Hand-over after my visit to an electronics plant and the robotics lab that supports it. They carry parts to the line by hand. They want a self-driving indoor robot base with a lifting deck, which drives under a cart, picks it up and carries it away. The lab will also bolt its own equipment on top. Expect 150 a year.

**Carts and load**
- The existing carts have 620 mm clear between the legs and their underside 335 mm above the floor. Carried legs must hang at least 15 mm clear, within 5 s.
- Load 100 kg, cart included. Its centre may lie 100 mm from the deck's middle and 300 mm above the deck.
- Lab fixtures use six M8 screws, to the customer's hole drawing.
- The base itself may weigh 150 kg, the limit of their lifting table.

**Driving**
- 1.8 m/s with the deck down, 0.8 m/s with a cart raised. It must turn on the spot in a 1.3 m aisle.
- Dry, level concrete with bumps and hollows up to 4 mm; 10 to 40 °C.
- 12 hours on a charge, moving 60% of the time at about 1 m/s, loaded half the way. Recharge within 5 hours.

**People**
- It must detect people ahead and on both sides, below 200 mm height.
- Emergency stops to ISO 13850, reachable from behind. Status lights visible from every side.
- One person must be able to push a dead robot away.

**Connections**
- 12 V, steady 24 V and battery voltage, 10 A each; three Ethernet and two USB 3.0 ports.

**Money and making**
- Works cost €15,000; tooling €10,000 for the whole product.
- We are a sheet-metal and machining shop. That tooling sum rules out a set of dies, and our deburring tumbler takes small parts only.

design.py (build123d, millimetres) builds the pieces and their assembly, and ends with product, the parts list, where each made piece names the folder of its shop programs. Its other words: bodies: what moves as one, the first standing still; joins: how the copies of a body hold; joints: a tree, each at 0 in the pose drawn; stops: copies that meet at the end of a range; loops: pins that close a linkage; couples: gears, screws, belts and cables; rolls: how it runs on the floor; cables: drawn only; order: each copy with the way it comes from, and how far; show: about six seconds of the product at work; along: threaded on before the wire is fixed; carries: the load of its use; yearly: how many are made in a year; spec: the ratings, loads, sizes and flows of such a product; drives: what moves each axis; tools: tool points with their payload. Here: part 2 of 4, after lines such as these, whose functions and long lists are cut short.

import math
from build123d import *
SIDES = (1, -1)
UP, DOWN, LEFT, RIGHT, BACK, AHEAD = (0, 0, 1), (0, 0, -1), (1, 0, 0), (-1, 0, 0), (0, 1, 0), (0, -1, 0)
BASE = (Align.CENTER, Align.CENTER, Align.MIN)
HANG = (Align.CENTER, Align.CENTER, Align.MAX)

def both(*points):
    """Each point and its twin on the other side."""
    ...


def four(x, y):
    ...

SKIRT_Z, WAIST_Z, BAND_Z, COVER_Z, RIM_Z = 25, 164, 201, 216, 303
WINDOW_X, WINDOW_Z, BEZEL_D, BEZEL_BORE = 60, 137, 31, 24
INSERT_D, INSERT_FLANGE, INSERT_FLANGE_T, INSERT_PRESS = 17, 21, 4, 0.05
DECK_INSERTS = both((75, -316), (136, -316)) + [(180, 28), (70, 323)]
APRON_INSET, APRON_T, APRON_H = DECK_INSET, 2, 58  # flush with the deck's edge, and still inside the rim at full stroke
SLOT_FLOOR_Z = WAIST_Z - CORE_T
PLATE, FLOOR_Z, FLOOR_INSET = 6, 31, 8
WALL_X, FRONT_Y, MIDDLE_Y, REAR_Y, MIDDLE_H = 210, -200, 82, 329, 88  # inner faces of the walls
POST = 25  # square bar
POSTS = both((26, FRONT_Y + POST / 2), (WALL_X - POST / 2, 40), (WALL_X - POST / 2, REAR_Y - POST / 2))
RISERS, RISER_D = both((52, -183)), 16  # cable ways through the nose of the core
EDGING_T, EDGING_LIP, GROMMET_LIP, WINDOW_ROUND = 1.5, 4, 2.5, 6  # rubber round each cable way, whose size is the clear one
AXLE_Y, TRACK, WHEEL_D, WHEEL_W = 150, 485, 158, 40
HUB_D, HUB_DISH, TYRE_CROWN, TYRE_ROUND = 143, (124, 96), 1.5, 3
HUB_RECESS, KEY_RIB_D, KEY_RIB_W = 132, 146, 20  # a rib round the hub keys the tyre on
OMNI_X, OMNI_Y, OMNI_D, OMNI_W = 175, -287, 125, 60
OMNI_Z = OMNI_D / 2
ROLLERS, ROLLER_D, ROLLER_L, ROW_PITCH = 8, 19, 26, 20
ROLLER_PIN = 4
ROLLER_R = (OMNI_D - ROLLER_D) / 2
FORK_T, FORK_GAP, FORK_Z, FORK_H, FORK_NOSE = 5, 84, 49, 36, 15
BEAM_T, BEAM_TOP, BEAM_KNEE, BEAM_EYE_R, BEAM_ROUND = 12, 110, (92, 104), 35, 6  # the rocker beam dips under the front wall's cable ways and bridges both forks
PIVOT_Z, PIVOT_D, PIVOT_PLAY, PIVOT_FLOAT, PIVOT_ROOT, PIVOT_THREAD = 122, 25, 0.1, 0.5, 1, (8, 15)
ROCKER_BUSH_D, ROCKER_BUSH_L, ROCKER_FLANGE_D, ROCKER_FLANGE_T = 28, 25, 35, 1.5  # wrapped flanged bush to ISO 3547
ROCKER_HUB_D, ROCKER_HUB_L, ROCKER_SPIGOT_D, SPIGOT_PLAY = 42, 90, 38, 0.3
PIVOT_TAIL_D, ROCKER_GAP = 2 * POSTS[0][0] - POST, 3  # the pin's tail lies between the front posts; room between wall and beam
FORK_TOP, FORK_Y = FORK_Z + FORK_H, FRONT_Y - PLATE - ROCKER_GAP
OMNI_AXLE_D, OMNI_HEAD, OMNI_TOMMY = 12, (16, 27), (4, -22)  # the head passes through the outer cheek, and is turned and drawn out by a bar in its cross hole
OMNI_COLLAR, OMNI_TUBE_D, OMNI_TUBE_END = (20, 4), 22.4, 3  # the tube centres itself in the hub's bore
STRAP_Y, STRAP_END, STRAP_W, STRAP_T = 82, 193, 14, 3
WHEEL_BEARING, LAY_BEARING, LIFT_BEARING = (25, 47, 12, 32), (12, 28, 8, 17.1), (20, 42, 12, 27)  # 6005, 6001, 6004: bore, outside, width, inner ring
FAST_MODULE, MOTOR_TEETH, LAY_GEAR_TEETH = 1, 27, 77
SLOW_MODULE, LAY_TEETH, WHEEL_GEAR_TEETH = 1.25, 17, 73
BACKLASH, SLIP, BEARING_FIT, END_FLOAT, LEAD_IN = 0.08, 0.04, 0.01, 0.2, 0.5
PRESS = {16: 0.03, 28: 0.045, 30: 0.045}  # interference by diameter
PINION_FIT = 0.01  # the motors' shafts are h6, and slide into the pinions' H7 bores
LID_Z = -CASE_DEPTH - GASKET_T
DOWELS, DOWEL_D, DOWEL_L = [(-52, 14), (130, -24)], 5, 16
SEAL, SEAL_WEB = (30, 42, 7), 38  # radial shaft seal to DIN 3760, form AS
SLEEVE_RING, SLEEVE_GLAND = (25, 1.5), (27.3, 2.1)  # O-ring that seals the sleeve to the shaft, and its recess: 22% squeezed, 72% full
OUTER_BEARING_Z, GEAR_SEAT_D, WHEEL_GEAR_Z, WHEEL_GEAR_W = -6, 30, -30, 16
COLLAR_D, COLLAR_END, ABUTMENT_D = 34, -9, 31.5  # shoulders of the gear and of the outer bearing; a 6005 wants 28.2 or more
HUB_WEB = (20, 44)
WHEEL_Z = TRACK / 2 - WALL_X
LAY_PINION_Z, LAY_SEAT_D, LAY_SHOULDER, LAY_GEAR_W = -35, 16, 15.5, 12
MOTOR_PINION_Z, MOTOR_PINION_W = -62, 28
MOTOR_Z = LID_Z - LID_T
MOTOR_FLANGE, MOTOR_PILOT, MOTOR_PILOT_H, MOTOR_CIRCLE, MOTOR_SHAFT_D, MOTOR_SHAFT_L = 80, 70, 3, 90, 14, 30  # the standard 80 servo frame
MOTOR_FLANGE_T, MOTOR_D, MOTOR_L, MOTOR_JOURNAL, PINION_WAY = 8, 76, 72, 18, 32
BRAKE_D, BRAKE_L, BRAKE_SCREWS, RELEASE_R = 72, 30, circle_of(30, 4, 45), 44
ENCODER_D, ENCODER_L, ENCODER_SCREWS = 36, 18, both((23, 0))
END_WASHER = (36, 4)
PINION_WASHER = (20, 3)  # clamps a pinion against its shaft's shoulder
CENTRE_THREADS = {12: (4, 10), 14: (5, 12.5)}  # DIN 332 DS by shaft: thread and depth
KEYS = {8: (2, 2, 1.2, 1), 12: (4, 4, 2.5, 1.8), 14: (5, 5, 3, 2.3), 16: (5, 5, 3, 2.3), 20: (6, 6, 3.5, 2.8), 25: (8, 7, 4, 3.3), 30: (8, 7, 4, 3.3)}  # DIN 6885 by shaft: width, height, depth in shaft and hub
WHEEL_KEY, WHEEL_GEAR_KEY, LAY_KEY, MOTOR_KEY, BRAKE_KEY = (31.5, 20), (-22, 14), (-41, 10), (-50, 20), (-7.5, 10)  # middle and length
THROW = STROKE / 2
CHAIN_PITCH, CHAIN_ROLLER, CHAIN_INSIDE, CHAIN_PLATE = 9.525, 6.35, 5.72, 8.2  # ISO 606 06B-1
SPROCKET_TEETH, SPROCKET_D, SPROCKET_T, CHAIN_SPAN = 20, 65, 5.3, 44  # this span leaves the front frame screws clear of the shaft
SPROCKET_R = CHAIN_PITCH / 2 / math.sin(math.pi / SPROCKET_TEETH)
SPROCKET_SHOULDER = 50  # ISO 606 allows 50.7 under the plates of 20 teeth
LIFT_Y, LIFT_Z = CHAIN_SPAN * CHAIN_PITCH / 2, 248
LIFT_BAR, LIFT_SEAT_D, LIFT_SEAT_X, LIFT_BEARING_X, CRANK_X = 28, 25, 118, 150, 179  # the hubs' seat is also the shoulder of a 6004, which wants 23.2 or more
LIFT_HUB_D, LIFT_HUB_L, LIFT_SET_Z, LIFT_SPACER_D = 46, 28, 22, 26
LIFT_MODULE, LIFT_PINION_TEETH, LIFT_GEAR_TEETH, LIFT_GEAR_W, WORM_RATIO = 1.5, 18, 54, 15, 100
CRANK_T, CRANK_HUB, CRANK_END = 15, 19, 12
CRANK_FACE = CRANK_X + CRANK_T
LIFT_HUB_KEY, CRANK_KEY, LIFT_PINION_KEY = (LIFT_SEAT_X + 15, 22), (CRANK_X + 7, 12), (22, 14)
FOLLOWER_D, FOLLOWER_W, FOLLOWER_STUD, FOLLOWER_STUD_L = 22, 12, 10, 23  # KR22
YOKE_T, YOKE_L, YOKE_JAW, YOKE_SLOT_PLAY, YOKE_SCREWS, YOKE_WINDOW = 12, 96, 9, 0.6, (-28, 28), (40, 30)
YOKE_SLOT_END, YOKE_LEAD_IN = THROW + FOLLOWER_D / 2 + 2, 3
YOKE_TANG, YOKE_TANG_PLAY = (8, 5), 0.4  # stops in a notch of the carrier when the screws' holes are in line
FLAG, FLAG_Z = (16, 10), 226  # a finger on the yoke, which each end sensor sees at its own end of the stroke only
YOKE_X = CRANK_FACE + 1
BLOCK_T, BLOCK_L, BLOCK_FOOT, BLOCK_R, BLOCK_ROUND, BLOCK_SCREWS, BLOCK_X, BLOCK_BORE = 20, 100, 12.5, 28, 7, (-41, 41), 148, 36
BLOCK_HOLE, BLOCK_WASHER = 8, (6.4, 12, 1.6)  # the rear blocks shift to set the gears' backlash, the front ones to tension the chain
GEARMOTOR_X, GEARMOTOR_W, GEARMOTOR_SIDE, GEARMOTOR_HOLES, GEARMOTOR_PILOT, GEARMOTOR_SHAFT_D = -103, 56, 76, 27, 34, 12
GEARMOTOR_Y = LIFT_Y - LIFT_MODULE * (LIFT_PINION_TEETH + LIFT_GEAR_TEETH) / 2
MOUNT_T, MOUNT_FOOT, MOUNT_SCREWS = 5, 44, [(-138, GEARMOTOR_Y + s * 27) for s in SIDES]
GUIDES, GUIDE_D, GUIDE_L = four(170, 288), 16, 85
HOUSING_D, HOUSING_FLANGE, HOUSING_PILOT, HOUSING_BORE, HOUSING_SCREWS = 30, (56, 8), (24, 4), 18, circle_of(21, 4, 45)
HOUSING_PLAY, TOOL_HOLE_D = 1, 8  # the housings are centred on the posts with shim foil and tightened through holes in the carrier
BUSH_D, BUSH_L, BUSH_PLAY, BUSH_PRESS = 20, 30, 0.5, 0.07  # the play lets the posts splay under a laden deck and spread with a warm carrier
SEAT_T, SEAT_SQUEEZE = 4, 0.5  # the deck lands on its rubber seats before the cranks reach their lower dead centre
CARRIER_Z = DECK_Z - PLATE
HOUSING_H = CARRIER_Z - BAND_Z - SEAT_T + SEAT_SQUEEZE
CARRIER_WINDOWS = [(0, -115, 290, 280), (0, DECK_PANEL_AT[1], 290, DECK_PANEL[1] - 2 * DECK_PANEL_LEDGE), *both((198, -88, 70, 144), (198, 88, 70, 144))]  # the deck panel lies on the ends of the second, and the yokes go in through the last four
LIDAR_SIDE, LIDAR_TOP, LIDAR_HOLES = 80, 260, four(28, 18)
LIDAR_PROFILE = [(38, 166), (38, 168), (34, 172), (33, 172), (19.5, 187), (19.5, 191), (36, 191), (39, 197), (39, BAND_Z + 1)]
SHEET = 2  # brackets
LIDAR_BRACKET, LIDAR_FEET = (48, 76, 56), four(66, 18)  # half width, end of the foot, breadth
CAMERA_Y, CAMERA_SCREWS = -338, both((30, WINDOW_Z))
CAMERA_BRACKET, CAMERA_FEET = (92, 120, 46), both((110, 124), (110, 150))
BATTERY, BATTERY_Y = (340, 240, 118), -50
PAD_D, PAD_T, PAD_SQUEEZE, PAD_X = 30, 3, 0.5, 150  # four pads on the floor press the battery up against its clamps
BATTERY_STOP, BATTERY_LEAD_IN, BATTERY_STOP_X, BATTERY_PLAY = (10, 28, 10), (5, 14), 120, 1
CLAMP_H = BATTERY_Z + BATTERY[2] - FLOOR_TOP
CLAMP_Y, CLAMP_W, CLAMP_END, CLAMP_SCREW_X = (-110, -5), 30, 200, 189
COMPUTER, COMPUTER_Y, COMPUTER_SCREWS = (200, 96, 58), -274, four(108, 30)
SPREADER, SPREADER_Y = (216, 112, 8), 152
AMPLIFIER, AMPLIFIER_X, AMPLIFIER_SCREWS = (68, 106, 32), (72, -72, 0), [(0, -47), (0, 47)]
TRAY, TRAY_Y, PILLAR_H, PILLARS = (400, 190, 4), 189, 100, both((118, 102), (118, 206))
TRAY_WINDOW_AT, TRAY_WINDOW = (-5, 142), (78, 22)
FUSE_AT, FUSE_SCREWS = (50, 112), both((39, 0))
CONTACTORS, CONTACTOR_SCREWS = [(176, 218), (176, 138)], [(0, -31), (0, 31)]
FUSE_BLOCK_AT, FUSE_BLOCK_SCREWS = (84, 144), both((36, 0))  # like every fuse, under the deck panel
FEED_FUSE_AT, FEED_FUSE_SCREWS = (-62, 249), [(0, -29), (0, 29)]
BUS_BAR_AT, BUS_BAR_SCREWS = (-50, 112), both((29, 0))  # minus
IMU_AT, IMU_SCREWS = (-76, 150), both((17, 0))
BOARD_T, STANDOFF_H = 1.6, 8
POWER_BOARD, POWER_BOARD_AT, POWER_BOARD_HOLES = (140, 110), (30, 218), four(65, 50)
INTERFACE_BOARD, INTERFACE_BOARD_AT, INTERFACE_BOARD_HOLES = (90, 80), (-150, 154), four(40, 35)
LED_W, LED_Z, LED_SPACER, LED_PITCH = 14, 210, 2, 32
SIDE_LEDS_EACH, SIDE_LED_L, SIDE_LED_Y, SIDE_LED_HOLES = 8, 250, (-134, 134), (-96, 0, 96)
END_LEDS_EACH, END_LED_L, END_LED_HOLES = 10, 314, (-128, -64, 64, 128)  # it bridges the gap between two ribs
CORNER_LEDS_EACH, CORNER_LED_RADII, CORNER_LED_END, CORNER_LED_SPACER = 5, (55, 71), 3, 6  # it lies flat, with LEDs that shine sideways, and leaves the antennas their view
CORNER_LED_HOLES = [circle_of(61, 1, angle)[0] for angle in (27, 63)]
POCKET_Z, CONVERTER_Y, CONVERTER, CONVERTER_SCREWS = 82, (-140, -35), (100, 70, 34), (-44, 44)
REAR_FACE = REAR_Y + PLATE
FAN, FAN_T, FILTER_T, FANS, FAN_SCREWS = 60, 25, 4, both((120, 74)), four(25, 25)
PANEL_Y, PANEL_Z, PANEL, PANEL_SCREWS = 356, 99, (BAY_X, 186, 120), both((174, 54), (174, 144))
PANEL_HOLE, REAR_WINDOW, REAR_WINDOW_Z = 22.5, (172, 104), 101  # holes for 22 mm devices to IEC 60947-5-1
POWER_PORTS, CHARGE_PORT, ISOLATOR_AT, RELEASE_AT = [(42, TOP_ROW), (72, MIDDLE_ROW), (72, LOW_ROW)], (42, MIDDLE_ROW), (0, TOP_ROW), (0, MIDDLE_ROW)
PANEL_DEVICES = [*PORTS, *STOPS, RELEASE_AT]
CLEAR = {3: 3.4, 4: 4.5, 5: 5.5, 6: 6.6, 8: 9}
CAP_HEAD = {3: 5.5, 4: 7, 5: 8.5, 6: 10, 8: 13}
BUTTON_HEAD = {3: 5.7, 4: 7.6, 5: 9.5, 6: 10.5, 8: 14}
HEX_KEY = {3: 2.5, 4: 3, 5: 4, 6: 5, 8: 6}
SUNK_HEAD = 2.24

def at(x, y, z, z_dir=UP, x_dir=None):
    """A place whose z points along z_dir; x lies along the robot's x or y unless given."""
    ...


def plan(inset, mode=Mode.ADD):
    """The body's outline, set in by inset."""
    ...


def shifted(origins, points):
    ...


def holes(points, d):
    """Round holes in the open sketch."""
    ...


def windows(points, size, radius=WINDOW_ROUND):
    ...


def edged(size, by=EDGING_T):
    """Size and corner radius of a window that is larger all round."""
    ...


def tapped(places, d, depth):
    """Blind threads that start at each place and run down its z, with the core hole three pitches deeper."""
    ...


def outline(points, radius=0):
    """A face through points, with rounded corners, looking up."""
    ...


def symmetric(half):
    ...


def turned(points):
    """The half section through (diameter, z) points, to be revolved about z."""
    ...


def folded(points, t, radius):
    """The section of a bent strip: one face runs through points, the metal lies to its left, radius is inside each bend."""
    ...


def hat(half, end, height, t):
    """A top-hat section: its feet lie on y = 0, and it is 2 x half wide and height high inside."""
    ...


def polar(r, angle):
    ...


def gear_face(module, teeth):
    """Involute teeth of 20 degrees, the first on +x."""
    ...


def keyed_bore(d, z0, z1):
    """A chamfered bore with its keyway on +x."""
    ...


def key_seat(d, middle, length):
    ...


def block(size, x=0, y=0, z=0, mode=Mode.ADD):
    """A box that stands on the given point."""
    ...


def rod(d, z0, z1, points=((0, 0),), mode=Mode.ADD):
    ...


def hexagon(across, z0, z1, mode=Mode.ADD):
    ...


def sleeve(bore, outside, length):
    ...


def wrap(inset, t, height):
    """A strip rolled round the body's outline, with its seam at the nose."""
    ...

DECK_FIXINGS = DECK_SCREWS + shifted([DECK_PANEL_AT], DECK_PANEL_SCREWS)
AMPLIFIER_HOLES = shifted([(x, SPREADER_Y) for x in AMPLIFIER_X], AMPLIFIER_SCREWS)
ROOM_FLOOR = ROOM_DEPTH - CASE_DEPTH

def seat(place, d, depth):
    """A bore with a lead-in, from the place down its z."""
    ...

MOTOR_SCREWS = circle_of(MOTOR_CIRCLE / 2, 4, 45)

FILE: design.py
def shaft_section(start, steps):
    """A shaft through (diameter, end) steps from start, chamfered at both ends and where a step leads on to a seat; a slight step is a short taper."""
    points, z = [(0, start)], start
    for k, (d, end) in enumerate(steps):
        before, after = steps[k - 1][0] if k else 0, steps[k + 1][0] if k + 1 < len(steps) else 0
        points += [(d - 2 * LEAD_IN, z), (d, z + LEAD_IN)] if d - before > 1.5 else [(d, z + (0 < before - d < 0.5))]
        points += [(d, end - LEAD_IN), (d - 2 * LEAD_IN, end)] if d - after > 1.5 else [(d, end - (0 < after - d < 0.5))]
        z = end
    return points + [(0, z)]


WHEEL_SHAFT_END = HUB_WEB[1] - 0.5
WHEEL_SHAFT_SECTION = shaft_section(LID_Z - WHEEL_BEARING[2], [
    (WHEEL_BEARING[0] + BEARING_FIT, LID_Z), (GEAR_SEAT_D - 0.2, WHEEL_GEAR_Z), (GEAR_SEAT_D + PRESS[GEAR_SEAT_D], WHEEL_GEAR_Z + WHEEL_GEAR_W), (COLLAR_D, COLLAR_END), (ABUTMENT_D, OUTER_BEARING_Z),
    (WHEEL_BEARING[0] + BEARING_FIT, OUTER_BEARING_Z + WHEEL_BEARING[2]), (WHEEL_BEARING[0] - SLIP, WHEEL_SHAFT_END)])


def make_wheel_shaft():
    with BuildPart() as shaft:
        revolve(turned(WHEEL_SHAFT_SECTION), Axis.Z)
        key_seat(GEAR_SEAT_D, *WHEEL_GEAR_KEY)
        key_seat(WHEEL_BEARING[0], *WHEEL_KEY)
        tapped([(0, 0, WHEEL_SHAFT_END)], 8, 15)
    return shaft.part


LAY_PINION_END = ROOM_FLOOR - 1
LAYSHAFT_SECTION = shaft_section(LID_Z - LAY_BEARING[2], [
    (LAY_BEARING[0] + BEARING_FIT, LID_Z), (LAY_SEAT_D + PRESS[LAY_SEAT_D], LAY_PINION_Z), (SLOW_MODULE * (LAY_TEETH + 2), LAY_PINION_END), (LAY_SHOULDER, ROOM_FLOOR),
    (LAY_BEARING[0] + BEARING_FIT, ROOM_FLOOR + LAY_BEARING[2])])


def make_layshaft():
    with BuildPart() as shaft:
        revolve(turned(LAYSHAFT_SECTION), Axis.Z)
        with BuildSketch(Plane.XY.offset(LAY_PINION_Z)):
            Circle(SLOW_MODULE * LAY_TEETH)
            add(gear_face(SLOW_MODULE, LAY_TEETH), mode=Mode.SUBTRACT)
        extrude(amount=LAY_PINION_END - LAY_PINION_Z, mode=Mode.SUBTRACT)
        key_seat(LAY_SEAT_D, *LAY_KEY)
    return shaft.part


def spur_gear(module, teeth, width, bore):
    with BuildPart() as gear:
        extrude(gear_face(module, teeth), width)
        keyed_bore(bore, 0, width)
    return gear.part


WHEEL_GEAR = (SLOW_MODULE, WHEEL_GEAR_TEETH, WHEEL_GEAR_W, GEAR_SEAT_D)
LAY_GEAR = (FAST_MODULE, LAY_GEAR_TEETH, LAY_GEAR_W, LAY_SEAT_D)
MOTOR_PINION = (FAST_MODULE, MOTOR_TEETH, MOTOR_PINION_W, MOTOR_SHAFT_D)
LIFT_PINION = (LIFT_MODULE, LIFT_PINION_TEETH, LIFT_GEAR_W + 1, GEARMOTOR_SHAFT_D)


def make_wheel_gear():
    return spur_gear(*WHEEL_GEAR)


def make_lay_gear():
    return spur_gear(*LAY_GEAR)


def make_motor_pinion():
    return spur_gear(*MOTOR_PINION)


SLEEVE_Z = OUTER_BEARING_Z + WHEEL_BEARING[2]
SLEEVE_L = HUB_WEB[0] - SLEEVE_Z


def seal_sleeve_section(stock=0, edge=0.3):
    """The end on z = 0 leads the lips on, and holds the O-ring against the bearing."""
    bore, outside, (recess, depth) = WHEEL_BEARING[0], SEAL[0], SLEEVE_GLAND
    return [(recess + edge, 0), (outside - 2 * edge, 0), (outside + stock, 1), (outside + stock, SLEEVE_L - edge - stock / 2), (outside - 2 * edge, SLEEVE_L),
            (bore + 2 * edge, SLEEVE_L), (bore - stock, SLEEVE_L - edge - stock / 2), (bore - stock, depth), (recess, depth), (recess, edge)]


def make_seal_sleeve():
    """Hardened, and plunge-ground so that the lips' track has no lead."""
    with BuildPart() as piece:
        revolve(turned(seal_sleeve_section()), Axis.Z)
    return piece.part


WEB = [z - WHEEL_Z for z in HUB_WEB]
KEY_RIB_FOOT = (KEY_RIB_W + KEY_RIB_D - HUB_D) / 2
TYRE_SEAT = [(HUB_D, -WHEEL_W / 2), (HUB_D, -KEY_RIB_FOOT), (KEY_RIB_D, -KEY_RIB_W / 2), (KEY_RIB_D, KEY_RIB_W / 2), (HUB_D, KEY_RIB_FOOT), (HUB_D, WHEEL_W / 2)]
HUB_SECTION = [(0, WEB[0]), (HUB_RECESS - 2, WEB[0]), (HUB_RECESS, WEB[0] - 1), (HUB_RECESS, -WHEEL_W / 2), *TYRE_SEAT, (HUB_DISH[0], WHEEL_W / 2), (HUB_DISH[1], WEB[1]), (0, WEB[1])]


def make_wheel_hub():
    with BuildPart() as hub:
        revolve(turned(HUB_SECTION), Axis.Z)
        keyed_bore(WHEEL_BEARING[0], *WEB)
    return hub.part


def make_tyre():
    edge = WHEEL_D / 2 - TYRE_CROWN
    with BuildPart() as tyre:
        with BuildSketch(Plane.XZ) as section:
            with BuildLine():
                Polyline((edge, -WHEEL_W / 2), *[(d / 2, z) for d, z in TYRE_SEAT], (edge, WHEEL_W / 2))
                ThreePointArc((edge, WHEEL_W / 2), (WHEEL_D / 2, 0), (edge, -WHEEL_W / 2))
            make_face()
            fillet(section.vertices().group_by(Axis.X)[-1], TYRE_ROUND)
        revolve(axis=Axis.Z)
    return tyre.part


def shaft_washer(outside, t, screw):
    with BuildPart() as washer:
        with BuildSketch():
            Circle(outside / 2)
            holes([(0, 0)], CLEAR[screw])
        extrude(amount=t)
    return washer.part


def make_end_washer():
    return shaft_washer(*END_WASHER, 8)


def make_motor_pinion_washer():
    return shaft_washer(*PINION_WASHER, CENTRE_THREADS[MOTOR_SHAFT_D][0])


def make_lift_pinion_washer():
    return shaft_washer(*PINION_WASHER, CENTRE_THREADS[GEARMOTOR_SHAFT_D][0])


# ---------------------------------------------------------------- Front wheels
FORK_REACH = FORK_Y - OMNI_Y


def make_fork():
    """Its back lies on y = 0, flush with the rocker beam's; z is the height above the ground."""
    half, tip = FORK_GAP / 2 + FORK_T, -FORK_REACH - FORK_NOSE
    cheek = [(0, FORK_Z), (tip, FORK_Z), (tip, OMNI_Z + FORK_NOSE), (-45, FORK_TOP), (0, FORK_TOP)]
    with BuildPart() as fork:
        extrude(Pos(0, 0, FORK_Z) * folded([(half, tip), (half, 0), (-half, 0), (-half, tip)], FORK_T, FORK_T), FORK_H)
        with BuildSketch(Plane.YZ) as side:
            add(outline(cheek))
            fillet(side.vertices().group_by(Axis.X)[0], 10)
            holes([(-FORK_REACH, OMNI_Z)], OMNI_HEAD[0] + 0.2)
        extrude(amount=half, both=True, mode=Mode.INTERSECT)
    return fork.part


def make_rocker_beam():
    """Each fork is welded into the notch under one end; y is the height above the ground."""
    inner, outer = (OMNI_X - s * (FORK_GAP / 2 + FORK_T) for s in SIDES)
    half = [(inner, FORK_Z), (inner, FORK_TOP), (outer, FORK_TOP), (outer, BEAM_TOP), (BEAM_KNEE[1], BEAM_TOP), (BEAM_KNEE[0], FORK_TOP), (BEAM_EYE_R, FORK_TOP), (BEAM_EYE_R, PIVOT_Z)]
    with BuildPart() as beam:
        with BuildSketch() as blank:
            add(outline(symmetric(half)))
            fillet([v for v in blank.vertices() if v.Y < PIVOT_Z - 1 and (abs(v.X) < inner - 1 or v.Y > FORK_TOP + 1)], BEAM_ROUND)
            with Locations((0, PIVOT_Z)):
                Circle(BEAM_EYE_R)
            holes([(0, PIVOT_Z)], ROCKER_SPIGOT_D + SPIGOT_PLAY)
        extrude(amount=BEAM_T)
    return beam.part


def rocker_hub_section(stock=0):
    bore, mouth, lead = ROCKER_BUSH_D - stock, ROCKER_BUSH_D + 2 * LEAD_IN, LEAD_IN + stock / 2
    return [(mouth, 0), *shaft_section(0, [(ROCKER_SPIGOT_D, BEAM_T), (ROCKER_HUB_D, ROCKER_HUB_L)])[1:-1], (mouth, ROCKER_HUB_L), (bore, ROCKER_HUB_L - lead), (bore, lead)]


def make_rocker_hub():
    """Sits by its spigot in the beam and is welded round its shoulder; then it is bored to H7."""
    with BuildPart() as hub:
        revolve(turned(rocker_hub_section()), Axis.Z)
    return hub.part


PIVOT_END = ROCKER_HUB_L + ROCKER_FLANGE_T + PIVOT_FLOAT


def pivot_pin_section():
    journal, root = PIVOT_D - PIVOT_PLAY, -ROCKER_FLANGE_T
    tail = shaft_section(-ROCKER_GAP - PLATE - POST, [(PIVOT_TAIL_D, -ROCKER_GAP), (ROCKER_FLANGE_D, root)])[:-1]
    return [*tail, (journal + 2 * PIVOT_ROOT, root), (journal, root + PIVOT_ROOT), (journal, PIVOT_END - LEAD_IN), (journal - 2 * LEAD_IN, PIVOT_END), (0, PIVOT_END)]


def make_pivot_pin():
    """Its collar lies on the front wall; behind it, its tail is welded to the wall and along both posts. The journal is left bare, and runs in grease."""
    with BuildPart() as pin:
        revolve(turned(pivot_pin_section()), Axis.Z)
        tapped([(0, 0, PIVOT_END)], *PIVOT_THREAD)
    return pin.part


OMNI_ROOM = (FORK_GAP - OMNI_W) / 2
OMNI_AXLE_L = OMNI_W + OMNI_ROOM + FORK_T - 0.5
OMNI_AXLE_SECTION = shaft_section(-OMNI_HEAD[1], [(OMNI_HEAD[0], 0), (OMNI_AXLE_D - 0.02, OMNI_AXLE_L)])


def make_omni_axle():
    """Its shoulder draws bearings, tube and spacer against the inner cheek, so the fork's width needs no fit."""
    with BuildPart() as axle:
        revolve(turned(OMNI_AXLE_SECTION), Axis.Z)
        tapped([(0, 0, OMNI_AXLE_L)], 8, 15)
        with Locations(at(0, 0, OMNI_TOMMY[1], LEFT)):
            Cylinder(OMNI_TOMMY[0] / 2, 2 * OMNI_HEAD[0], mode=Mode.SUBTRACT)
    return axle.part


def collared_section(collar_d, start, end, length, edge=0.3):
    """A sleeve on the omni axle, with a collar between two ends that bear on inner rings only."""
    bore, outside = OMNI_AXLE_D + 0.2, shaft_section(0, [(OMNI_HEAD[0], start), (collar_d, end), (OMNI_HEAD[0], length)])[1:-1]
    return [(bore + 2 * edge, 0), *outside, (bore + 2 * edge, length), (bore, length - edge), (bore, edge)]


OMNI_TUBE_L = OMNI_W - 2 * LAY_BEARING[2]
OMNI_SPACER_SECTION = collared_section(OMNI_COLLAR[0], OMNI_ROOM - OMNI_COLLAR[1], OMNI_ROOM, OMNI_AXLE_L - OMNI_W)
OMNI_TUBE_SECTION = collared_section(OMNI_TUBE_D, OMNI_TUBE_END, OMNI_TUBE_L - OMNI_TUBE_END, OMNI_TUBE_L)


def make_omni_spacer():
    """Sits by its spigot in the inner cheek."""
    with BuildPart() as spacer:
        revolve(turned(OMNI_SPACER_SECTION), Axis.Z)
    return spacer.part


def make_omni_tube():
    with BuildPart() as tube:
        revolve(turned(OMNI_TUBE_SECTION), Axis.Z)
    return tube.part


# ---------------------------------------------------------------- Lift
LIFT_BEARING_END = LIFT_BEARING_X + LIFT_BEARING[2]

LIFT_SHAFT_SECTION = shaft_section(-CRANK_FACE, [
    (LIFT_BEARING[0] - SLIP, -LIFT_BEARING_END), (LIFT_BEARING[0] + BEARING_FIT, -LIFT_BEARING_X), (LIFT_SEAT_D - SLIP, -LIFT_SEAT_X), (LIFT_BAR, LIFT_SEAT_X),
    (LIFT_SEAT_D - SLIP, LIFT_BEARING_X), (LIFT_BEARING[0] + BEARING_FIT, LIFT_BEARING_END), (LIFT_BEARING[0] - SLIP, CRANK_FACE)])


def make_lift_shaft():
    with BuildPart() as shaft:
        revolve(turned(LIFT_SHAFT_SECTION), Axis.Z)
        for s in SIDES:
            key_seat(LIFT_SEAT_D, s * LIFT_HUB_KEY[0], LIFT_HUB_KEY[1])
            key_seat(LIFT_BEARING[0], s * CRANK_KEY[0], CRANK_KEY[1])
    return shaft.part


def set_screw_hole(outside, z):
    """M5, over the key."""
    with Locations(at(0, 0, z, LEFT)):
        Cylinder(5 / 2, outside, align=BASE, mode=Mode.SUBTRACT)


def make_lift_gear():
    """Its teeth and the pinion's are case-hardened, and run in adhesive open-gear grease: 630 to 780 MPa on flanks that bear 1300."""
    with BuildPart() as gear:
        extrude(gear_face(LIFT_MODULE, LIFT_GEAR_TEETH), LIFT_GEAR_W)
        rod(LIFT_HUB_D, LIFT_GEAR_W, LIFT_HUB_L)
        keyed_bore(LIFT_SEAT_D, 0, LIFT_HUB_L)
        set_screw_hole(LIFT_HUB_D / 2, LIFT_SET_Z)
    return gear.part


def make_lift_pinion():
    return spur_gear(*LIFT_PINION)


SPROCKET_STEP = 3  # shoulder under the chain's plates


def sprocket_face():
    """Each gap is a roller seat between two flanks struck from the neighbouring rollers."""
    step, seat_r, edges = 2 * math.pi / SPROCKET_TEETH, CHAIN_ROLLER / 2 + 0.1, []
    flank, tip = CHAIN_PITCH - seat_r, SPROCKET_D / 2
    reach = math.acos((tip ** 2 + SPROCKET_R ** 2 - flank ** 2) / (2 * tip * SPROCKET_R))
    for k in range(SPROCKET_TEETH):
        middle = (k + 0.5) * step
        roller, roots = polar(SPROCKET_R, middle), []
        for s in SIDES:
            neighbour = polar(SPROCKET_R, middle + s * step)
            root, top = roller + (neighbour - roller) * (seat_r / CHAIN_PITCH), polar(tip, middle + s * (step - reach))
            edges.append(Edge.make_three_point_arc(root, neighbour + ((root + top) / 2 - neighbour).normalized() * flank, top))
            roots.append(root)
        edges.append(Edge.make_three_point_arc(roots[0], polar(SPROCKET_R - seat_r, middle), roots[1]))
        edges.append(Edge.make_three_point_arc(*(polar(tip, k * step + s * (reach - step / 2)) for s in (-1, 0, 1))))
    face = Face(Wire(edges))
    return face if face.normal_at().Z > 0 else -face


def make_sprocket():
    with BuildPart() as sprocket:
        extrude(Pos(0, 0, SPROCKET_STEP) * sprocket_face(), SPROCKET_T)
        rod(SPROCKET_SHOULDER, 0, SPROCKET_T + 2 * SPROCKET_STEP)
        rod(LIFT_HUB_D, 0, LIFT_HUB_L)
        keyed_bore(LIFT_SEAT_D, 0, LIFT_HUB_L)
        set_screw_hole(LIFT_HUB_D / 2, LIFT_SET_Z)
    return sprocket.part


LIFT_SPACER = (LIFT_BEARING[0] + 0.1, LIFT_SPACER_D, CRANK_X - LIFT_BEARING_END)


def make_lift_spacer():
    return sleeve(*LIFT_SPACER)


def crank_face():
    lean = math.acos((CRANK_END - CRANK_HUB) / THROW)
    with BuildSketch() as blank:
        Circle(CRANK_HUB)
        with Locations((-THROW, 0)):
            Circle(CRANK_END)
        hub, end = polar(CRANK_HUB, lean), polar(CRANK_END, lean) - Vector(THROW, 0)
        add(outline([(hub.X, hub.Y), (end.X, end.Y), (end.X, -end.Y), (hub.X, -hub.Y)]))
    return blank.sketch.face()


def make_crank():
    with BuildPart() as crank:
        extrude(crank_face(), CRANK_T)
        keyed_bore(LIFT_BEARING[0], 0, CRANK_T)
        rod(FOLLOWER_STUD, 0, CRANK_T, [(-THROW, 0)], Mode.SUBTRACT)
        set_screw_hole(CRANK_HUB, CRANK_T / 2)
    return crank.part


BLOCK_H = LIFT_Z - BAND_Z


def block_face():
    with BuildSketch() as blank:
        Circle(BLOCK_R)
        Rectangle(2 * BLOCK_R, BLOCK_H, align=(Align.CENTER, Align.MAX))
        with Locations((0, -BLOCK_H)):
            Rectangle(BLOCK_L, BLOCK_FOOT, align=(Align.CENTER, Align.MIN))
        fillet([v for v in blank.vertices() if v.Y < -1 and abs(v.X) < BLOCK_R + 1], BLOCK_ROUND)
    return blank.sketch.face()


def make_bearing_block():
    with BuildPart() as plummer:
        extrude(block_face(), BLOCK_T)
        rod(BLOCK_BORE, 0, BLOCK_T, mode=Mode.SUBTRACT)
        seat(at(0, 0, 0, DOWN), LIFT_BEARING[1], LIFT_BEARING_END - BLOCK_X)
        with Locations(*[at(x, BLOCK_FOOT - BLOCK_H, BLOCK_T / 2, BACK) for x in BLOCK_SCREWS]):
            Hole(BLOCK_HOLE / 2, BLOCK_FOOT)
    return plummer.part


YOKE_TOP = CARRIER_Z - (LIFT_Z - THROW)
YOKE_WINDOW_Y = YOKE_TOP - 12 - YOKE_WINDOW[1] / 2


def yoke_slot(stock=0):
    """Runs from its round end out through the yoke's open side."""
    with BuildSketch() as slot:
        with Locations((YOKE_L / 2 + FOLLOWER_D / 2 - YOKE_SLOT_END, -YOKE_SLOT_PLAY / 2)):
            SlotOverall(YOKE_L + FOLLOWER_D - 2 * stock, FOLLOWER_D + YOKE_SLOT_PLAY - 2 * stock)
    return slot.sketch


def yoke_face(stock=0):
    """A fork. The follower's axis is the origin; the slot's upper face rests on it, and the lower jaw holds the deck down."""
    low = -FOLLOWER_D / 2 - YOKE_JAW
    with BuildSketch() as blank:
        with Locations((0, low)):
            Rectangle(YOKE_L, YOKE_TOP - low, align=(Align.CENTER, Align.MIN))
        fillet(blank.vertices().group_by(Axis.Y)[0].sort_by(Axis.X)[0], 16)
        with Locations((-YOKE_L / 2, FLAG_Z - LIFT_Z + THROW)):
            Rectangle(*FLAG, align=(Align.MAX, Align.CENTER))
        with Locations((-YOKE_L / 2, YOKE_TOP)):
            Rectangle(*YOKE_TANG, align=Align.MIN)
        chamfer(blank.vertices().group_by(Axis.X)[-1].sort_by(Axis.Y)[-1], YOKE_LEAD_IN)
        add(yoke_slot(stock), mode=Mode.SUBTRACT)
        with Locations((YOKE_L / 2, -YOKE_SLOT_PLAY / 2)):  # the slot's mouth
            RegularPolygon((FOLLOWER_D + YOKE_SLOT_PLAY) / 2 + YOKE_LEAD_IN, 4, mode=Mode.SUBTRACT)
        windows([(0, YOKE_WINDOW_Y)], YOKE_WINDOW)
    return blank.sketch


def make_yoke():
    with BuildPart() as yoke:
        extrude(yoke_face(), YOKE_T)
        tapped([at(x, YOKE_TOP, YOKE_T / 2, BACK) for x in YOKE_SCREWS], 6, 13)
    return yoke.part


def make_gearmotor_mount():
    """Its upright lies on x = 0 against the gearmotor, its foot on z = 0."""
    with BuildPart() as mount:
        section = folded([(-MOUNT_FOOT, 0), (0, 0), (0, BLOCK_H + GEARMOTOR_SIDE / 2)], MOUNT_T, MOUNT_T)
        extrude(Plane.XZ * section, GEARMOTOR_SIDE / 2, both=True)
        with BuildSketch(Plane.YZ):
            with Locations((0, BLOCK_H)):
                Circle(GEARMOTOR_PILOT / 2 + 0.15)
                with Locations(*GEARMOTOR_SCREWS):
                    Circle(CLEAR[6] / 2)
        extrude(amount=-MOUNT_T, mode=Mode.SUBTRACT)
        rod(CLEAR[6], 0, MOUNT_T, shifted([(-GEARMOTOR_X, -GEARMOTOR_Y)], MOUNT_SCREWS), Mode.SUBTRACT)
    return mount.part


GEARMOTOR_SCREWS = both((GEARMOTOR_HOLES, GEARMOTOR_HOLES), (GEARMOTOR_HOLES, -20))
HOUSING_SECTION = [(HOUSING_BORE, -HOUSING_PILOT[1]), (HOUSING_PILOT[0] - 1, -HOUSING_PILOT[1]), (HOUSING_PILOT[0], 0.5 - HOUSING_PILOT[1]), (HOUSING_PILOT[0], 0), (HOUSING_FLANGE[0], 0), HOUSING_FLANGE, (HOUSING_D, HOUSING_FLANGE[1]),
                   (HOUSING_D, HOUSING_H), (BUSH_D + 1, HOUSING_H), (BUSH_D, HOUSING_H - 0.5), (BUSH_D, HOUSING_H - BUSH_L), (HOUSING_BORE, HOUSING_H - BUSH_L)]


def make_guide_housing():
    with BuildPart() as housing:
        revolve(turned(HOUSING_SECTION), Axis.Z)
        rod(5 + HOUSING_PLAY, 0, HOUSING_FLANGE[1], HOUSING_SCREWS, Mode.SUBTRACT)
    return housing.part


GUIDE_BUSH = (GUIDE_D + BUSH_PLAY, BUSH_D + BUSH_PRESS, BUSH_L)  # the post is ground stock, so the play is in the bush


def make_guide_bush():
    return sleeve(*GUIDE_BUSH)


GUIDE_SECTION = shaft_section(-GUIDE_L, [(GUIDE_D, 0)])


def make_guide_post():
    with BuildPart() as post:
        revolve(turned(GUIDE_SECTION), Axis.Z)
        tapped([(0, 0, 0)], 6, 13)
    return post.part


def make_deck_seat():
    with BuildPart() as ring:
        with BuildSketch():
            Circle(HOUSING_D / 2)
            holes([(0, 0)], GUIDE_D + 2)
        extrude(amount=SEAT_T)
    return ring.part


YOKE_HOLES = [(s * (YOKE_X + YOKE_T / 2), y + dy) for y in (LIFT_Y, -LIFT_Y) for s in SIDES for dy in YOKE_SCREWS]


def make_carrier():
    with BuildPart() as carrier:
        with BuildSketch():
            plan(APRON_INSET + APRON_T)
            for x, y, *size in CARRIER_WINDOWS:
                windows([(x, y)], size, 12)
            with Locations(*four(YOKE_X + YOKE_T / 2, LIFT_Y - YOKE_L / 2)):
                Rectangle(YOKE_T + YOKE_TANG_PLAY, 2 * YOKE_TANG[0], mode=Mode.SUBTRACT)
            holes(DECK_INSERTS, INSERT_FLANGE + 1)
            holes(DECK_FIXINGS, 4)
            holes(shifted(GUIDES, HOUSING_SCREWS) + [(x, y) for x, y in POSTS if y > 0], TOOL_HOLE_D)
        extrude(amount=PLATE)
        with Locations(*[(x, y, PLATE) for x, y in YOKE_HOLES + GUIDES]):
            CounterSinkHole(CLEAR[6] / 2, 6 * SUNK_HEAD / 2, counter_sink_angle=90)
    return carrier.part


def make_apron():
    return wrap(APRON_INSET, APRON_T, APRON_H)


# ---------------------------------------------------------------- Brackets, tray and boards
def hat_bracket(sizes, height, feet, screw, top=(), top_d=0, fans=()):
    """A top-hat of sheet that stands on z = 0, with holes in its feet and its top, and windows for fans."""
    half, end, breadth = sizes
    with BuildPart() as bracket:
        extrude(Plane.XZ * hat(half, end, height, SHEET), breadth / 2, both=True)
        rod(CLEAR[screw], 0, SHEET, feet, Mode.SUBTRACT)
        if top:
            rod(top_d, height, height + SHEET, top, Mode.SUBTRACT)
        if fans:
            with BuildSketch(Plane.XY.offset(height)):
                with Locations(*fans):
                    RectangleRounded(FAN + 2, FAN + 2, 5)
            extrude(amount=SHEET, mode=Mode.SUBTRACT)
    return bracket.part


def make_lidar_bracket():
    return hat_bracket(LIDAR_BRACKET, LIDAR_TOP - BAND_Z, LIDAR_FEET, 4, LIDAR_HOLES, CLEAR[4])


CAMERA_BRACKET_Z = SLOT_FLOOR_Z - CAMERA_BRACKET[2] / 2


def make_camera_bracket():
    """Its upper edge also bears the slot floor's overhang."""
    lower = [(0, -CAMERA_BRACKET_Z)]
    return hat_bracket(CAMERA_BRACKET, FRONT_Y - PLATE - CAMERA_Y - SHEET, shifted(lower, CAMERA_FEET), 4, shifted(lower, CAMERA_SCREWS), CLEAR[4])


def make_battery_clamp():
    return hat_bracket((BATTERY[0] / 2 + 3, CLAMP_END, CLAMP_W), CLAMP_H, both((CLAMP_SCREW_X, 0)), 6)


def make_battery_stop():
    """Stands edge on to the pack, and its slope leads the pack in."""
    (length, height, t), (across, down) = BATTERY_STOP, BATTERY_LEAD_IN
    with BuildPart() as stop:
        extrude(outline([(0, 0), (length, 0), (length, height), (across, height), (0, height - down)]), t / 2, both=True)
    return stop.part


def make_battery_pad():
    with BuildPart() as pad:
        with BuildSketch():
            Circle(PAD_D / 2)
        extrude(amount=PAD_T)
    return pad.part


def make_port_panel():
    """Seen from the tail its y points down."""
    def own(points):
        return [(x, PANEL_Z - z) for x, z in points]

    return hat_bracket(PANEL, PANEL_Y - REAR_FACE - SHEET, own(PANEL_SCREWS), 4, own(PANEL_DEVICES + [ISOLATOR_AT]), PANEL_HOLE, own(FANS))


def make_heat_spreader():
    with BuildPart() as spreader:
        with BuildSketch():
            RectangleRounded(*SPREADER[:2], 4)
            holes(shifted([(0, -SPREADER_Y)], AMPLIFIER_HOLES), CLEAR[4])
        extrude(amount=SPREADER[2])
    return spreader.part


BOARD_HOLES = shifted([POWER_BOARD_AT], POWER_BOARD_HOLES) + shifted([INTERFACE_BOARD_AT], INTERFACE_BOARD_HOLES)
SWITCHGEAR_HOLES = shifted(CONTACTORS, CONTACTOR_SCREWS) + [hole for place, screws in (
    (FUSE_AT, FUSE_SCREWS), (FUSE_BLOCK_AT, FUSE_BLOCK_SCREWS), (FEED_FUSE_AT, FEED_FUSE_SCREWS), (BUS_BAR_AT, BUS_BAR_SCREWS), (IMU_AT, IMU_SCREWS)) for hole in shifted([place], screws)]


def make_tray():
    own = [(0, -TRAY_Y)]
    with BuildPart() as tray:
        with BuildSketch():
            RectangleRounded(*TRAY[:2], 8)
            windows(shifted(own, [TRAY_WINDOW_AT]), *edged(TRAY_WINDOW))
            holes(shifted(own, PILLARS), CLEAR[5])
            holes(shifted(own, SWITCHGEAR_HOLES), 4)
            holes(shifted(own, BOARD_HOLES), 3)
        extrude(amount=TRAY[2])
    return tray.part


def bare_board(size, screws):
    with BuildPart() as board:
        with BuildSketch():
            Rectangle(*size)
            holes(screws, 3.2)
        extrude(amount=BOARD_T)
    return board.part


def make_power_board():
    return bare_board(POWER_BOARD, POWER_BOARD_HOLES)


def make_interface_board():
    return bare_board(INTERFACE_BOARD, INTERFACE_BOARD_HOLES)


def make_side_led_board():
    return bare_board((SIDE_LED_L, LED_W), [(x, 0) for x in SIDE_LED_HOLES])


def make_end_led_board():
    return bare_board((END_LED_L, LED_W), [(x, 0) for x in END_LED_HOLES])


def make_corner_led_board():
    """A quarter ring about the corner's centre."""
    inner, outer = CORNER_LED_RADII
    with BuildPart() as board:
        with BuildSketch():
            Circle(outer)
            Circle(inner, mode=Mode.SUBTRACT)
            with Locations((CORNER_LED_END, CORNER_LED_END)):
                Rectangle(outer, outer, align=Align.MIN, mode=Mode.INTERSECT)
            holes(CORNER_LED_HOLES, 3.2)
        extrude(amount=BOARD_T)
    return board.part


# ---------------------------------------------------------------- Standard parts
def shank(d, length):
    return [(0, -length), (0.8 * d, -length), (d, 0.1 * d - length)]


def cap_screw(d, length):
    with BuildPart() as screw:
        revolve(turned(shank(d, length) + [(d, 0), (CAP_HEAD[d], 0), (CAP_HEAD[d], 0.9 * d), (CAP_HEAD[d] - 0.2 * d, d), (0, d)]), Axis.Z)
        hexagon(HEX_KEY[d], 0.45 * d, d, Mode.SUBTRACT)
    return screw.part


def button_screw(d, length):
    head = BUTTON_HEAD[d]
    with BuildPart() as screw:
        revolve(turned(shank(d, length) + [(d, 0), (head, 0), (head, 0.08 * d), (0.85 * head, 0.27 * d), (0.5 * head, 0.55 * d), (0, 0.55 * d)]), Axis.Z)
        hexagon(0.6 * d, 0.2 * d, d, Mode.SUBTRACT)
    return screw.part


def sunk_screw(d, length):
    with BuildPart() as screw:
        revolve(turned(shank(d, length) + [(d, (1 - SUNK_HEAD) * d / 2), (SUNK_HEAD * d, 0), (0, 0)]), Axis.Z)
        hexagon(0.63 * d, -0.44 * d, 0, Mode.SUBTRACT)
    return screw.part


def hex_screw(d, length, across, head):
    with BuildPart() as screw:
        revolve(turned(shank(d, length) + [(d, 0), (0, 0)]), Axis.Z)
        hexagon(across, 0, head)
    return screw.part


def set_screw(d, length):
    with BuildPart() as screw:
        revolve(turned(shank(d, length) + [(d, 0), (0, 0)]), Axis.Z)
        hexagon(d / 2, -0.45 * d, 0, Mode.SUBTRACT)
    return screw.part


def nut(d, across, height):
    with BuildPart() as piece:
        hexagon(across, 0, height)
        rod(d, 0, height, mode=Mode.SUBTRACT)
    return piece.part


def ring(bore, outside, length):
    with BuildPart() as piece:
        rod(outside, 0, length)
        rod(bore, 0, length, mode=Mode.SUBTRACT)
    return piece.part


def inner_ring(bearing):
    bore, _, width, shoulder = bearing
    return ring(bore, shoulder, width)


def outer_ring(bearing):
    _, outside, width, shoulder = bearing
    return sleeve(shoulder + 0.1, outside, width)


def key(d, length):
    with BuildPart() as piece:
        with BuildSketch():
            SlotOverall(length, KEYS[d][0])
        extrude(amount=KEYS[d][1])
    return piece.part


def dowel():
    with BuildPart() as pin:
        revolve(turned(shaft_section(0, [(DOWEL_D, DOWEL_L)])), Axis.Z)
    return pin.part


def spacer_post(d, across, height, stud):
    """A hexagon spacer with a stud below and a thread above."""
    with BuildPart() as post:
        hexagon(across, 0, height)
        rod(d, -stud, 0)
        rod(d, height - 2.2 * d, height, mode=Mode.SUBTRACT)
    return post.part


def edging(size, t):
    """A channel strip laid round a window in a plate that lies between z = 0 and t."""
    with BuildPart() as strip:
        for by, z, height in ((EDGING_T + EDGING_LIP, -EDGING_T, EDGING_T), (EDGING_T, 0, t), (EDGING_T + EDGING_LIP, t, EDGING_T)):
            outside, radius = edged(size, by)
            with BuildSketch(Plane.XY.offset(z)):
                RectangleRounded(*outside, radius)
                windows([(0, 0)], size)
            extrude(amount=height)
    return strip.part


def grommet(t):
    groove = RISER_D + 2 * EDGING_T
    lip = groove + 2 * GROMMET_LIP
    with BuildPart() as piece:
        revolve(turned([(RISER_D, -EDGING_T), (groove, -EDGING_T), (lip, 0), (groove, 0), (groove, t), (lip, t), (groove, t + EDGING_T), (RISER_D, t + EDGING_T)]), Axis.Z)
    return piece.part


def rocker_bush():
    """Its flange lies on z = 0; the bend behind it clears the root of the pivot pin."""
    outside, t, end = ROCKER_BUSH_D + PRESS[ROCKER_BUSH_D], ROCKER_FLANGE_T, ROCKER_FLANGE_T - ROCKER_BUSH_L
    with BuildPart() as bush:
        revolve(turned([(PIVOT_D, end), (outside - 2 * LEAD_IN, end), (outside, end + LEAD_IN), (outside, 0), (ROCKER_FLANGE_D, 0), (ROCKER_FLANGE_D, t), (PIVOT_D + 2 * t, t), (PIVOT_D, 0)]), Axis.Z)
    return bush.part


def lip_seal():
    """The sealing lip faces the grease, and the dust lip the wheel."""
    bore, outside, width = SEAL
    with BuildPart() as seal:
        revolve(turned([(outside, 0), (outside, width), (bore, width), (bore, width - 0.4), (bore + 1.6, width - 1.5), (bore + 1.6, 3.5), (bore, 2), (bore + 1, 1), (bore + 4, 1), (bore + 4, width - 2), (outside - 3, width - 2), (outside - 3, 0)]), Axis.Z)
    return seal.part


# ---------------------------------------------------------------- Bought drive parts
ROTOR_D, STATOR_D, STATOR_Z, TAIL_D = 38, 68, (-54, -20), 8


def motor_housing():
    """The flange's face lies on z = 0 and the shaft points up."""
    with BuildPart() as housing:
        with BuildSketch():
            RectangleRounded(MOTOR_FLANGE, MOTOR_FLANGE, 6)
            holes(MOTOR_SCREWS, CLEAR[5])
        extrude(amount=-MOTOR_FLANGE_T)
        rod(MOTOR_D, -MOTOR_L, -MOTOR_FLANGE_T)
        rod(MOTOR_PILOT - SLIP, 0, MOTOR_PILOT_H)
        block((18, 12, 18), 0, MOTOR_D / 2 + 3, -40)  # socket for the phases
        rod(STATOR_D, 10 - MOTOR_L, -10, mode=Mode.SUBTRACT)
        rod(MOTOR_JOURNAL + 0.1, -MOTOR_L, MOTOR_PILOT_H, mode=Mode.SUBTRACT)
        rod(4, -MOTOR_L, 8 - MOTOR_L, BRAKE_SCREWS, Mode.SUBTRACT)
    return housing.part


def motor_stator():
    with BuildPart() as stator:
        rod(STATOR_D, *STATOR_Z)
        rod(STATOR_D - 6, STATOR_Z[0] - 6, STATOR_Z[1] + 6)  # end windings
        rod(ROTOR_D + 1, -MOTOR_L, 0, mode=Mode.SUBTRACT)
    return stator.part


def motor_rotor():
    shoulder, tail = MOTOR_PINION_Z - MOTOR_Z, -MOTOR_L - BRAKE_L - ENCODER_L + 4
    with BuildPart() as rotor:
        revolve(turned(shaft_section(tail, [(TAIL_D - SLIP, -MOTOR_L), (MOTOR_JOURNAL, 10.1 - MOTOR_L), (22, STATOR_Z[0]), (ROTOR_D, STATOR_Z[1]), (22, -10.1), (MOTOR_JOURNAL, shoulder), (MOTOR_SHAFT_D - PINION_FIT, MOTOR_SHAFT_L)])), Axis.Z)
        tapped([(0, 0, MOTOR_SHAFT_L)], *CENTRE_THREADS[MOTOR_SHAFT_D])
        key_seat(MOTOR_SHAFT_D, MOTOR_KEY[0] - MOTOR_Z, MOTOR_KEY[1])
        key_seat(TAIL_D, BRAKE_KEY[0] - MOTOR_L, BRAKE_KEY[1])
    return rotor.part


def brake_body():
    """Hangs under z = 0: friction flange, armature, springs and coil."""
    with BuildPart() as brake:
        rod(BRAKE_D, -BRAKE_L, 0)
        block((8, 10, 10), BRAKE_D / 2 + 3, 0, -BRAKE_L)  # coil plug
        for z in (-12, -BRAKE_L):  # release lever, and the abutment of its Bowden cable
            block((16, 10, 3), 2 - RELEASE_R, 0, z)
        rod(1.5, -BRAKE_L, -9, [(-RELEASE_R, 0)])  # the wire between them
        rod(50, -9.1, -3.9, mode=Mode.SUBTRACT)
        rod(20, -BRAKE_L, 0, mode=Mode.SUBTRACT)
        rod(CLEAR[4], -BRAKE_L, 0, BRAKE_SCREWS, Mode.SUBTRACT)
        rod(8, -BRAKE_L, 5 - BRAKE_L, BRAKE_SCREWS, Mode.SUBTRACT)
        rod(3, -BRAKE_L, 7 - BRAKE_L, ENCODER_SCREWS, Mode.SUBTRACT)
    return brake.part


def brake_disc():
    with BuildPart() as disc:
        rod(48, -9, -4)
        rod(18, -14, -1)
        keyed_bore(TAIL_D, -14, -1)
    return disc.part


def encoder_body():
    with BuildPart() as encoder:
        with BuildSketch():
            SlotOverall(54, 10)
            holes(ENCODER_SCREWS, CLEAR[3])
        extrude(amount=-3)
        rod(ENCODER_D, -ENCODER_L, 0)
        block((14, 10, 10), 0, ENCODER_D / 2 + 3, -14)  # plug
        rod(30, 3 - ENCODER_L, -3, mode=Mode.SUBTRACT)
        rod(12.1, -3, 0, mode=Mode.SUBTRACT)
    return encoder.part


def encoder_disc():
    with BuildPart() as disc:
        rod(28, -9, -8)
        rod(12, -12, -1)
        rod(TAIL_D, -12, 0, mode=Mode.SUBTRACT)
    return disc.part


ROLLER_PLACES = [Rot(0, 0, 360 * (k + (row == 0) / 2) / ROLLERS) * at(ROLLER_R, 0, row * ROW_PITCH, BACK) for row in (-1, 0, 1) for k in range(ROLLERS)]


def omni_frame():
    """Three stars on one hub, with a pin across each gap."""
    with BuildPart() as frame:
        for row in (-1, 0, 1):
            with BuildSketch(Plane.XY.offset(row * ROW_PITCH)):
                Circle(ROLLER_R + 5.5)
                with PolarLocations(ROLLER_R + 4, ROLLERS, (row == 0) * 180 / ROLLERS):
                    Rectangle(ROLLER_D + 10, ROLLER_L + 0.4, mode=Mode.SUBTRACT)
            extrude(amount=6, both=True)
        rod(2 * ROLLER_R - ROLLER_D - 12, -ROW_PITCH, ROW_PITCH)
        rod(44, -OMNI_W / 2, OMNI_W / 2)
        with Locations(*ROLLER_PLACES):
            Cylinder(ROLLER_PIN / 2, ROLLER_L + 2)
        rod(23, -OMNI_W / 2, OMNI_W / 2, mode=Mode.SUBTRACT)
        for s in SIDES:
            seat(at(0, 0, s * OMNI_W / 2, (0, 0, s)), LAY_BEARING[1] - PRESS[LAY_BEARING[1]], LAY_BEARING[2])
    return frame.part


def omni_roller():
    end, bore = math.sqrt((OMNI_D / 2) ** 2 - (ROLLER_L / 2) ** 2) - ROLLER_R, ROLLER_PIN / 2 + 0.1
    with BuildPart() as roller:
        with BuildSketch(Plane.XZ):
            with BuildLine():
                Polyline((end, -ROLLER_L / 2), (bore, -ROLLER_L / 2), (bore, ROLLER_L / 2), (end, ROLLER_L / 2))
                ThreePointArc((end, ROLLER_L / 2), (ROLLER_D / 2, 0), (end, -ROLLER_L / 2))
            make_face()
        revolve(axis=Axis.Z)
    return roller.part


STRAP_EYE, STRAP_EYE_L = 8, 16


def drain_strap():
    with BuildPart() as strap:
        section = folded([(STRAP_Y - STRAP_EYE_L / 2, FLOOR_Z - STRAP_EYE), (STRAP_Y + 18, FLOOR_Z - STRAP_EYE), (STRAP_END - 45, 0), (STRAP_END, 0)], STRAP_T, 40)
        extrude(Plane.YZ * section, STRAP_W / 2, both=True)
        block((STRAP_W, STRAP_EYE_L, STRAP_EYE), 0, STRAP_Y, FLOOR_Z - STRAP_EYE)
        rod(CLEAR[6], 0, FLOOR_Z, [(0, STRAP_Y)], Mode.SUBTRACT)
    return strap.part


WORM_DROP = 30

def gearmotor():
    """The output face lies on z = 0; x points to the tail and y down, to the worm."""
    with BuildPart() as unit:
        with BuildSketch():
            with Locations((0, 7)):
                RectangleRounded(GEARMOTOR_SIDE, GEARMOTOR_SIDE + 14, 8)
        extrude(amount=-GEARMOTOR_W)
        rod(GEARMOTOR_PILOT, 0, 3)
        with Locations(at(-GEARMOTOR_SIDE / 2, WORM_DROP - 8, -GEARMOTOR_W / 2 - 3, RIGHT)):
            for d, length in ((44, 14), (58, 128), (52, 156), (36, 174)):  # adapter, motor, brake, encoder
                Cylinder(d / 2, length, align=BASE)
        for x, z, size in ((-150, -70, (18, 14, 12)), (-180, -65, (10, 10, 10)), (-203, -57, (12, 10, 10))):  # their plugs
            block(size, x, WORM_DROP - 8, z)
        rod(17.1, 8 - GEARMOTOR_W, 3, mode=Mode.SUBTRACT)
        rod(60, -38, -18, mode=Mode.SUBTRACT)
        rod(6, -12, 0, [(x, -y) for x, y in GEARMOTOR_SCREWS], Mode.SUBTRACT)
    return unit.part


LIFT_PINION_Z = LIFT_SEAT_X + GEARMOTOR_X - 0.5
LIFT_PINION_END = LIFT_PINION_Z + LIFT_PINION[2]
GEARMOTOR_SHAFT_END = LIFT_PINION_END - 0.5


def gearmotor_shaft():
    with BuildPart() as shaft:
        revolve(turned(shaft_section(10 - GEARMOTOR_W, [(17, -37.9), (58, -18.1), (17, LIFT_PINION_Z), (GEARMOTOR_SHAFT_D - PINION_FIT, GEARMOTOR_SHAFT_END)])), Axis.Z)
        tapped([(0, 0, GEARMOTOR_SHAFT_END)], *CENTRE_THREADS[GEARMOTOR_SHAFT_D])
        key_seat(GEARMOTOR_SHAFT_D, *LIFT_PINION_KEY)
    return shaft.part


def chain():
    span, plates = 2 * LIFT_Y, 2.4
    with BuildPart() as loop:
        for s in SIDES:
            with BuildSketch(Plane.XY.offset(s * CHAIN_INSIDE / 2)):
                SlotCenterToCenter(span, 2 * SPROCKET_R + CHAIN_PLATE)
                SlotCenterToCenter(span, 2 * SPROCKET_R - CHAIN_PLATE, mode=Mode.SUBTRACT)
            extrude(amount=s * plates)
        with GridLocations(CHAIN_PITCH, 2 * SPROCKET_R, CHAIN_SPAN - 4, 2):
            Cylinder(CHAIN_ROLLER / 2, CHAIN_INSIDE)
    return loop.part


def follower_stud():
    with BuildPart() as stud:
        revolve(turned([(0, -FOLLOWER_STUD_L), (FOLLOWER_STUD, -FOLLOWER_STUD_L), (FOLLOWER_STUD, 0), (17, 0), (17, 2), (13, 2), (13, FOLLOWER_W), (17, FOLLOWER_W), (17, FOLLOWER_W + 1.5), (0, FOLLOWER_W + 1.5)]), Axis.Z)
        hexagon(5, FOLLOWER_W - 3, FOLLOWER_W + 2, Mode.SUBTRACT)
    return stud.part


def follower_roller():
    with BuildPart() as roller:
        revolve(turned([(17.2, 1), (FOLLOWER_D, 1), (FOLLOWER_D, FOLLOWER_W + 1), (17.2, FOLLOWER_W + 1), (17.2, FOLLOWER_W - 0.1), (13.1, FOLLOWER_W - 0.1), (13.1, 2.1), (17.2, 2.1)]), Axis.Z)
    return roller.part


# ---------------------------------------------------------------- Bought sensors and electrics, each with its plugs
def lidar():
    """Hangs head down; z is the height above the ground."""
    foot = LIDAR_PROFILE[-1][1]
    with BuildPart() as scanner:
        revolve(turned([(0, LIDAR_PROFILE[0][1]), *[(2 * r, z) for r, z in LIDAR_PROFILE], (0, foot)]), Axis.Z)
        with BuildSketch(Plane.XY.offset(foot)):
            RectangleRounded(LIDAR_SIDE, LIDAR_SIDE, 10)
        extrude(amount=LIDAR_TOP - foot)
        with BuildSketch(Plane.XY.offset(170)):  # the blind sector at the back
            Circle(35)
            add(outline([(0, 0), (40, 44), (-40, 44)]), mode=Mode.INTERSECT)
        extrude(amount=22)
        block((16, 10, 14), 0, LIDAR_SIDE / 2 + 4, 212)
        rod(4, LIDAR_TOP - 9, LIDAR_TOP, LIDAR_HOLES, Mode.SUBTRACT)
    return scanner.part


def stereo_camera():
    """Its back lies on z = 0."""
    with BuildPart() as camera:
        with BuildSketch():
            RectangleRounded(2 * WINDOW_X + 36, 30, 6)
        extrude(amount=20)
        rod(20, 20, 30, both((WINDOW_X, 0)))
        rod(14, 28, 30, both((WINDOW_X, 0)), Mode.SUBTRACT)
        block((14, 10, 8), 0, -19, 6)
        rod(4, 0, 9, [(x, 0) for x, _ in CAMERA_SCREWS], Mode.SUBTRACT)
    return camera.part


def battery():
    with BuildPart() as pack:
        with BuildSketch():
            RectangleRounded(*BATTERY[:2], 8)
        extrude(amount=BATTERY[2])
        block((38, 40, 18), 60, 90, BATTERY[2])  # keyed 120 A plug, which pulls off upward
        block((20, 16, 14), 10, 100, BATTERY[2])  # charge input with its pilot
        block((16, 16, 14), -40, 100, BATTERY[2])  # management bus and thermistor
        for x in (-110, 110):
            block((24, 100, 40), x, -6, BATTERY[2] - 40, Mode.SUBTRACT)  # grips: a well for the fingers, undercut toward the middle
            block((44, 100, 26), x - math.copysign(10, x), -6, BATTERY[2] - 40, Mode.SUBTRACT)
    return pack.part


COMPUTER_PLUGS = range(-88, 89, 22)


def computer():
    length, depth, height = COMPUTER
    with BuildPart() as box:
        block((length + 32, depth - 16, 3))
        block(COMPUTER)
        with Locations((0, 0, height)):
            with GridLocations(10, 0, 19, 1):
                Box(5, depth, 10, align=HANG, mode=Mode.SUBTRACT)  # cooling fins
        for x in COMPUTER_PLUGS:
            block((14, 12, 10), x, -depth / 2 - 5, 20)
        rod(CLEAR[4], 0, 3, COMPUTER_SCREWS, Mode.SUBTRACT)
    return box.part


def amplifier():
    width, length, height = AMPLIFIER
    with BuildPart() as drive:
        block((width, length, 4))
        block((width, length - 24, height))
        for x, y, size in ((-14, -28, (30, 14, 10)), (20, -28, (14, 12, 8)), (-16, 26, (26, 14, 10)), (18, 26, (18, 12, 8)),  # supply, bus in, motor, encoder
                           (-24, 0, (12, 12, 8)), (-4, 0, (20, 12, 8)), (20, 0, (14, 12, 8))):  # brake, safety, bus out
            block(size, x, y, height)
        rod(CLEAR[4], 0, 4, AMPLIFIER_SCREWS, Mode.SUBTRACT)
    return drive.part


def footed(foot, body, screws, terminals, terminal=(12, 12, 10)):
    """A device on a foot plate 4 thick, with terminals on its top."""
    with BuildPart() as device:
        block((*foot, 4))
        block(body)
        for x, y in terminals:
            block(terminal, x, y, body[2])
        rod(CLEAR[4], 0, 4, screws, Mode.SUBTRACT)
    return device.part


def fuse_block():
    """One inlet feeds four blade fuses, whose outlets lie along the strip beside them."""
    with BuildPart() as holder:
        add(footed((84, 36), (60, 36, 24), FUSE_BLOCK_SCREWS, [(0, -4)], (48, 16, 12)))
        for x in (-21, -7, 7, 21):
            block((8, 11, 12), x, 11.5, 24)
    return holder.part


def converter():
    length, height, depth = CONVERTER
    with BuildPart() as box:
        block((length, height, 4))
        block((length - 24, height, depth))
        with Locations((0, 0, depth)):
            with GridLocations(8, 0, 9, 1):
                Box(4, height, 8, align=HANG, mode=Mode.SUBTRACT)
        block((64, 6, 14), 0, height / 2 + 3, 10)
        rod(CLEAR[4], 0, 4, [(x, 0) for x in CONVERTER_SCREWS], Mode.SUBTRACT)
    return box.part
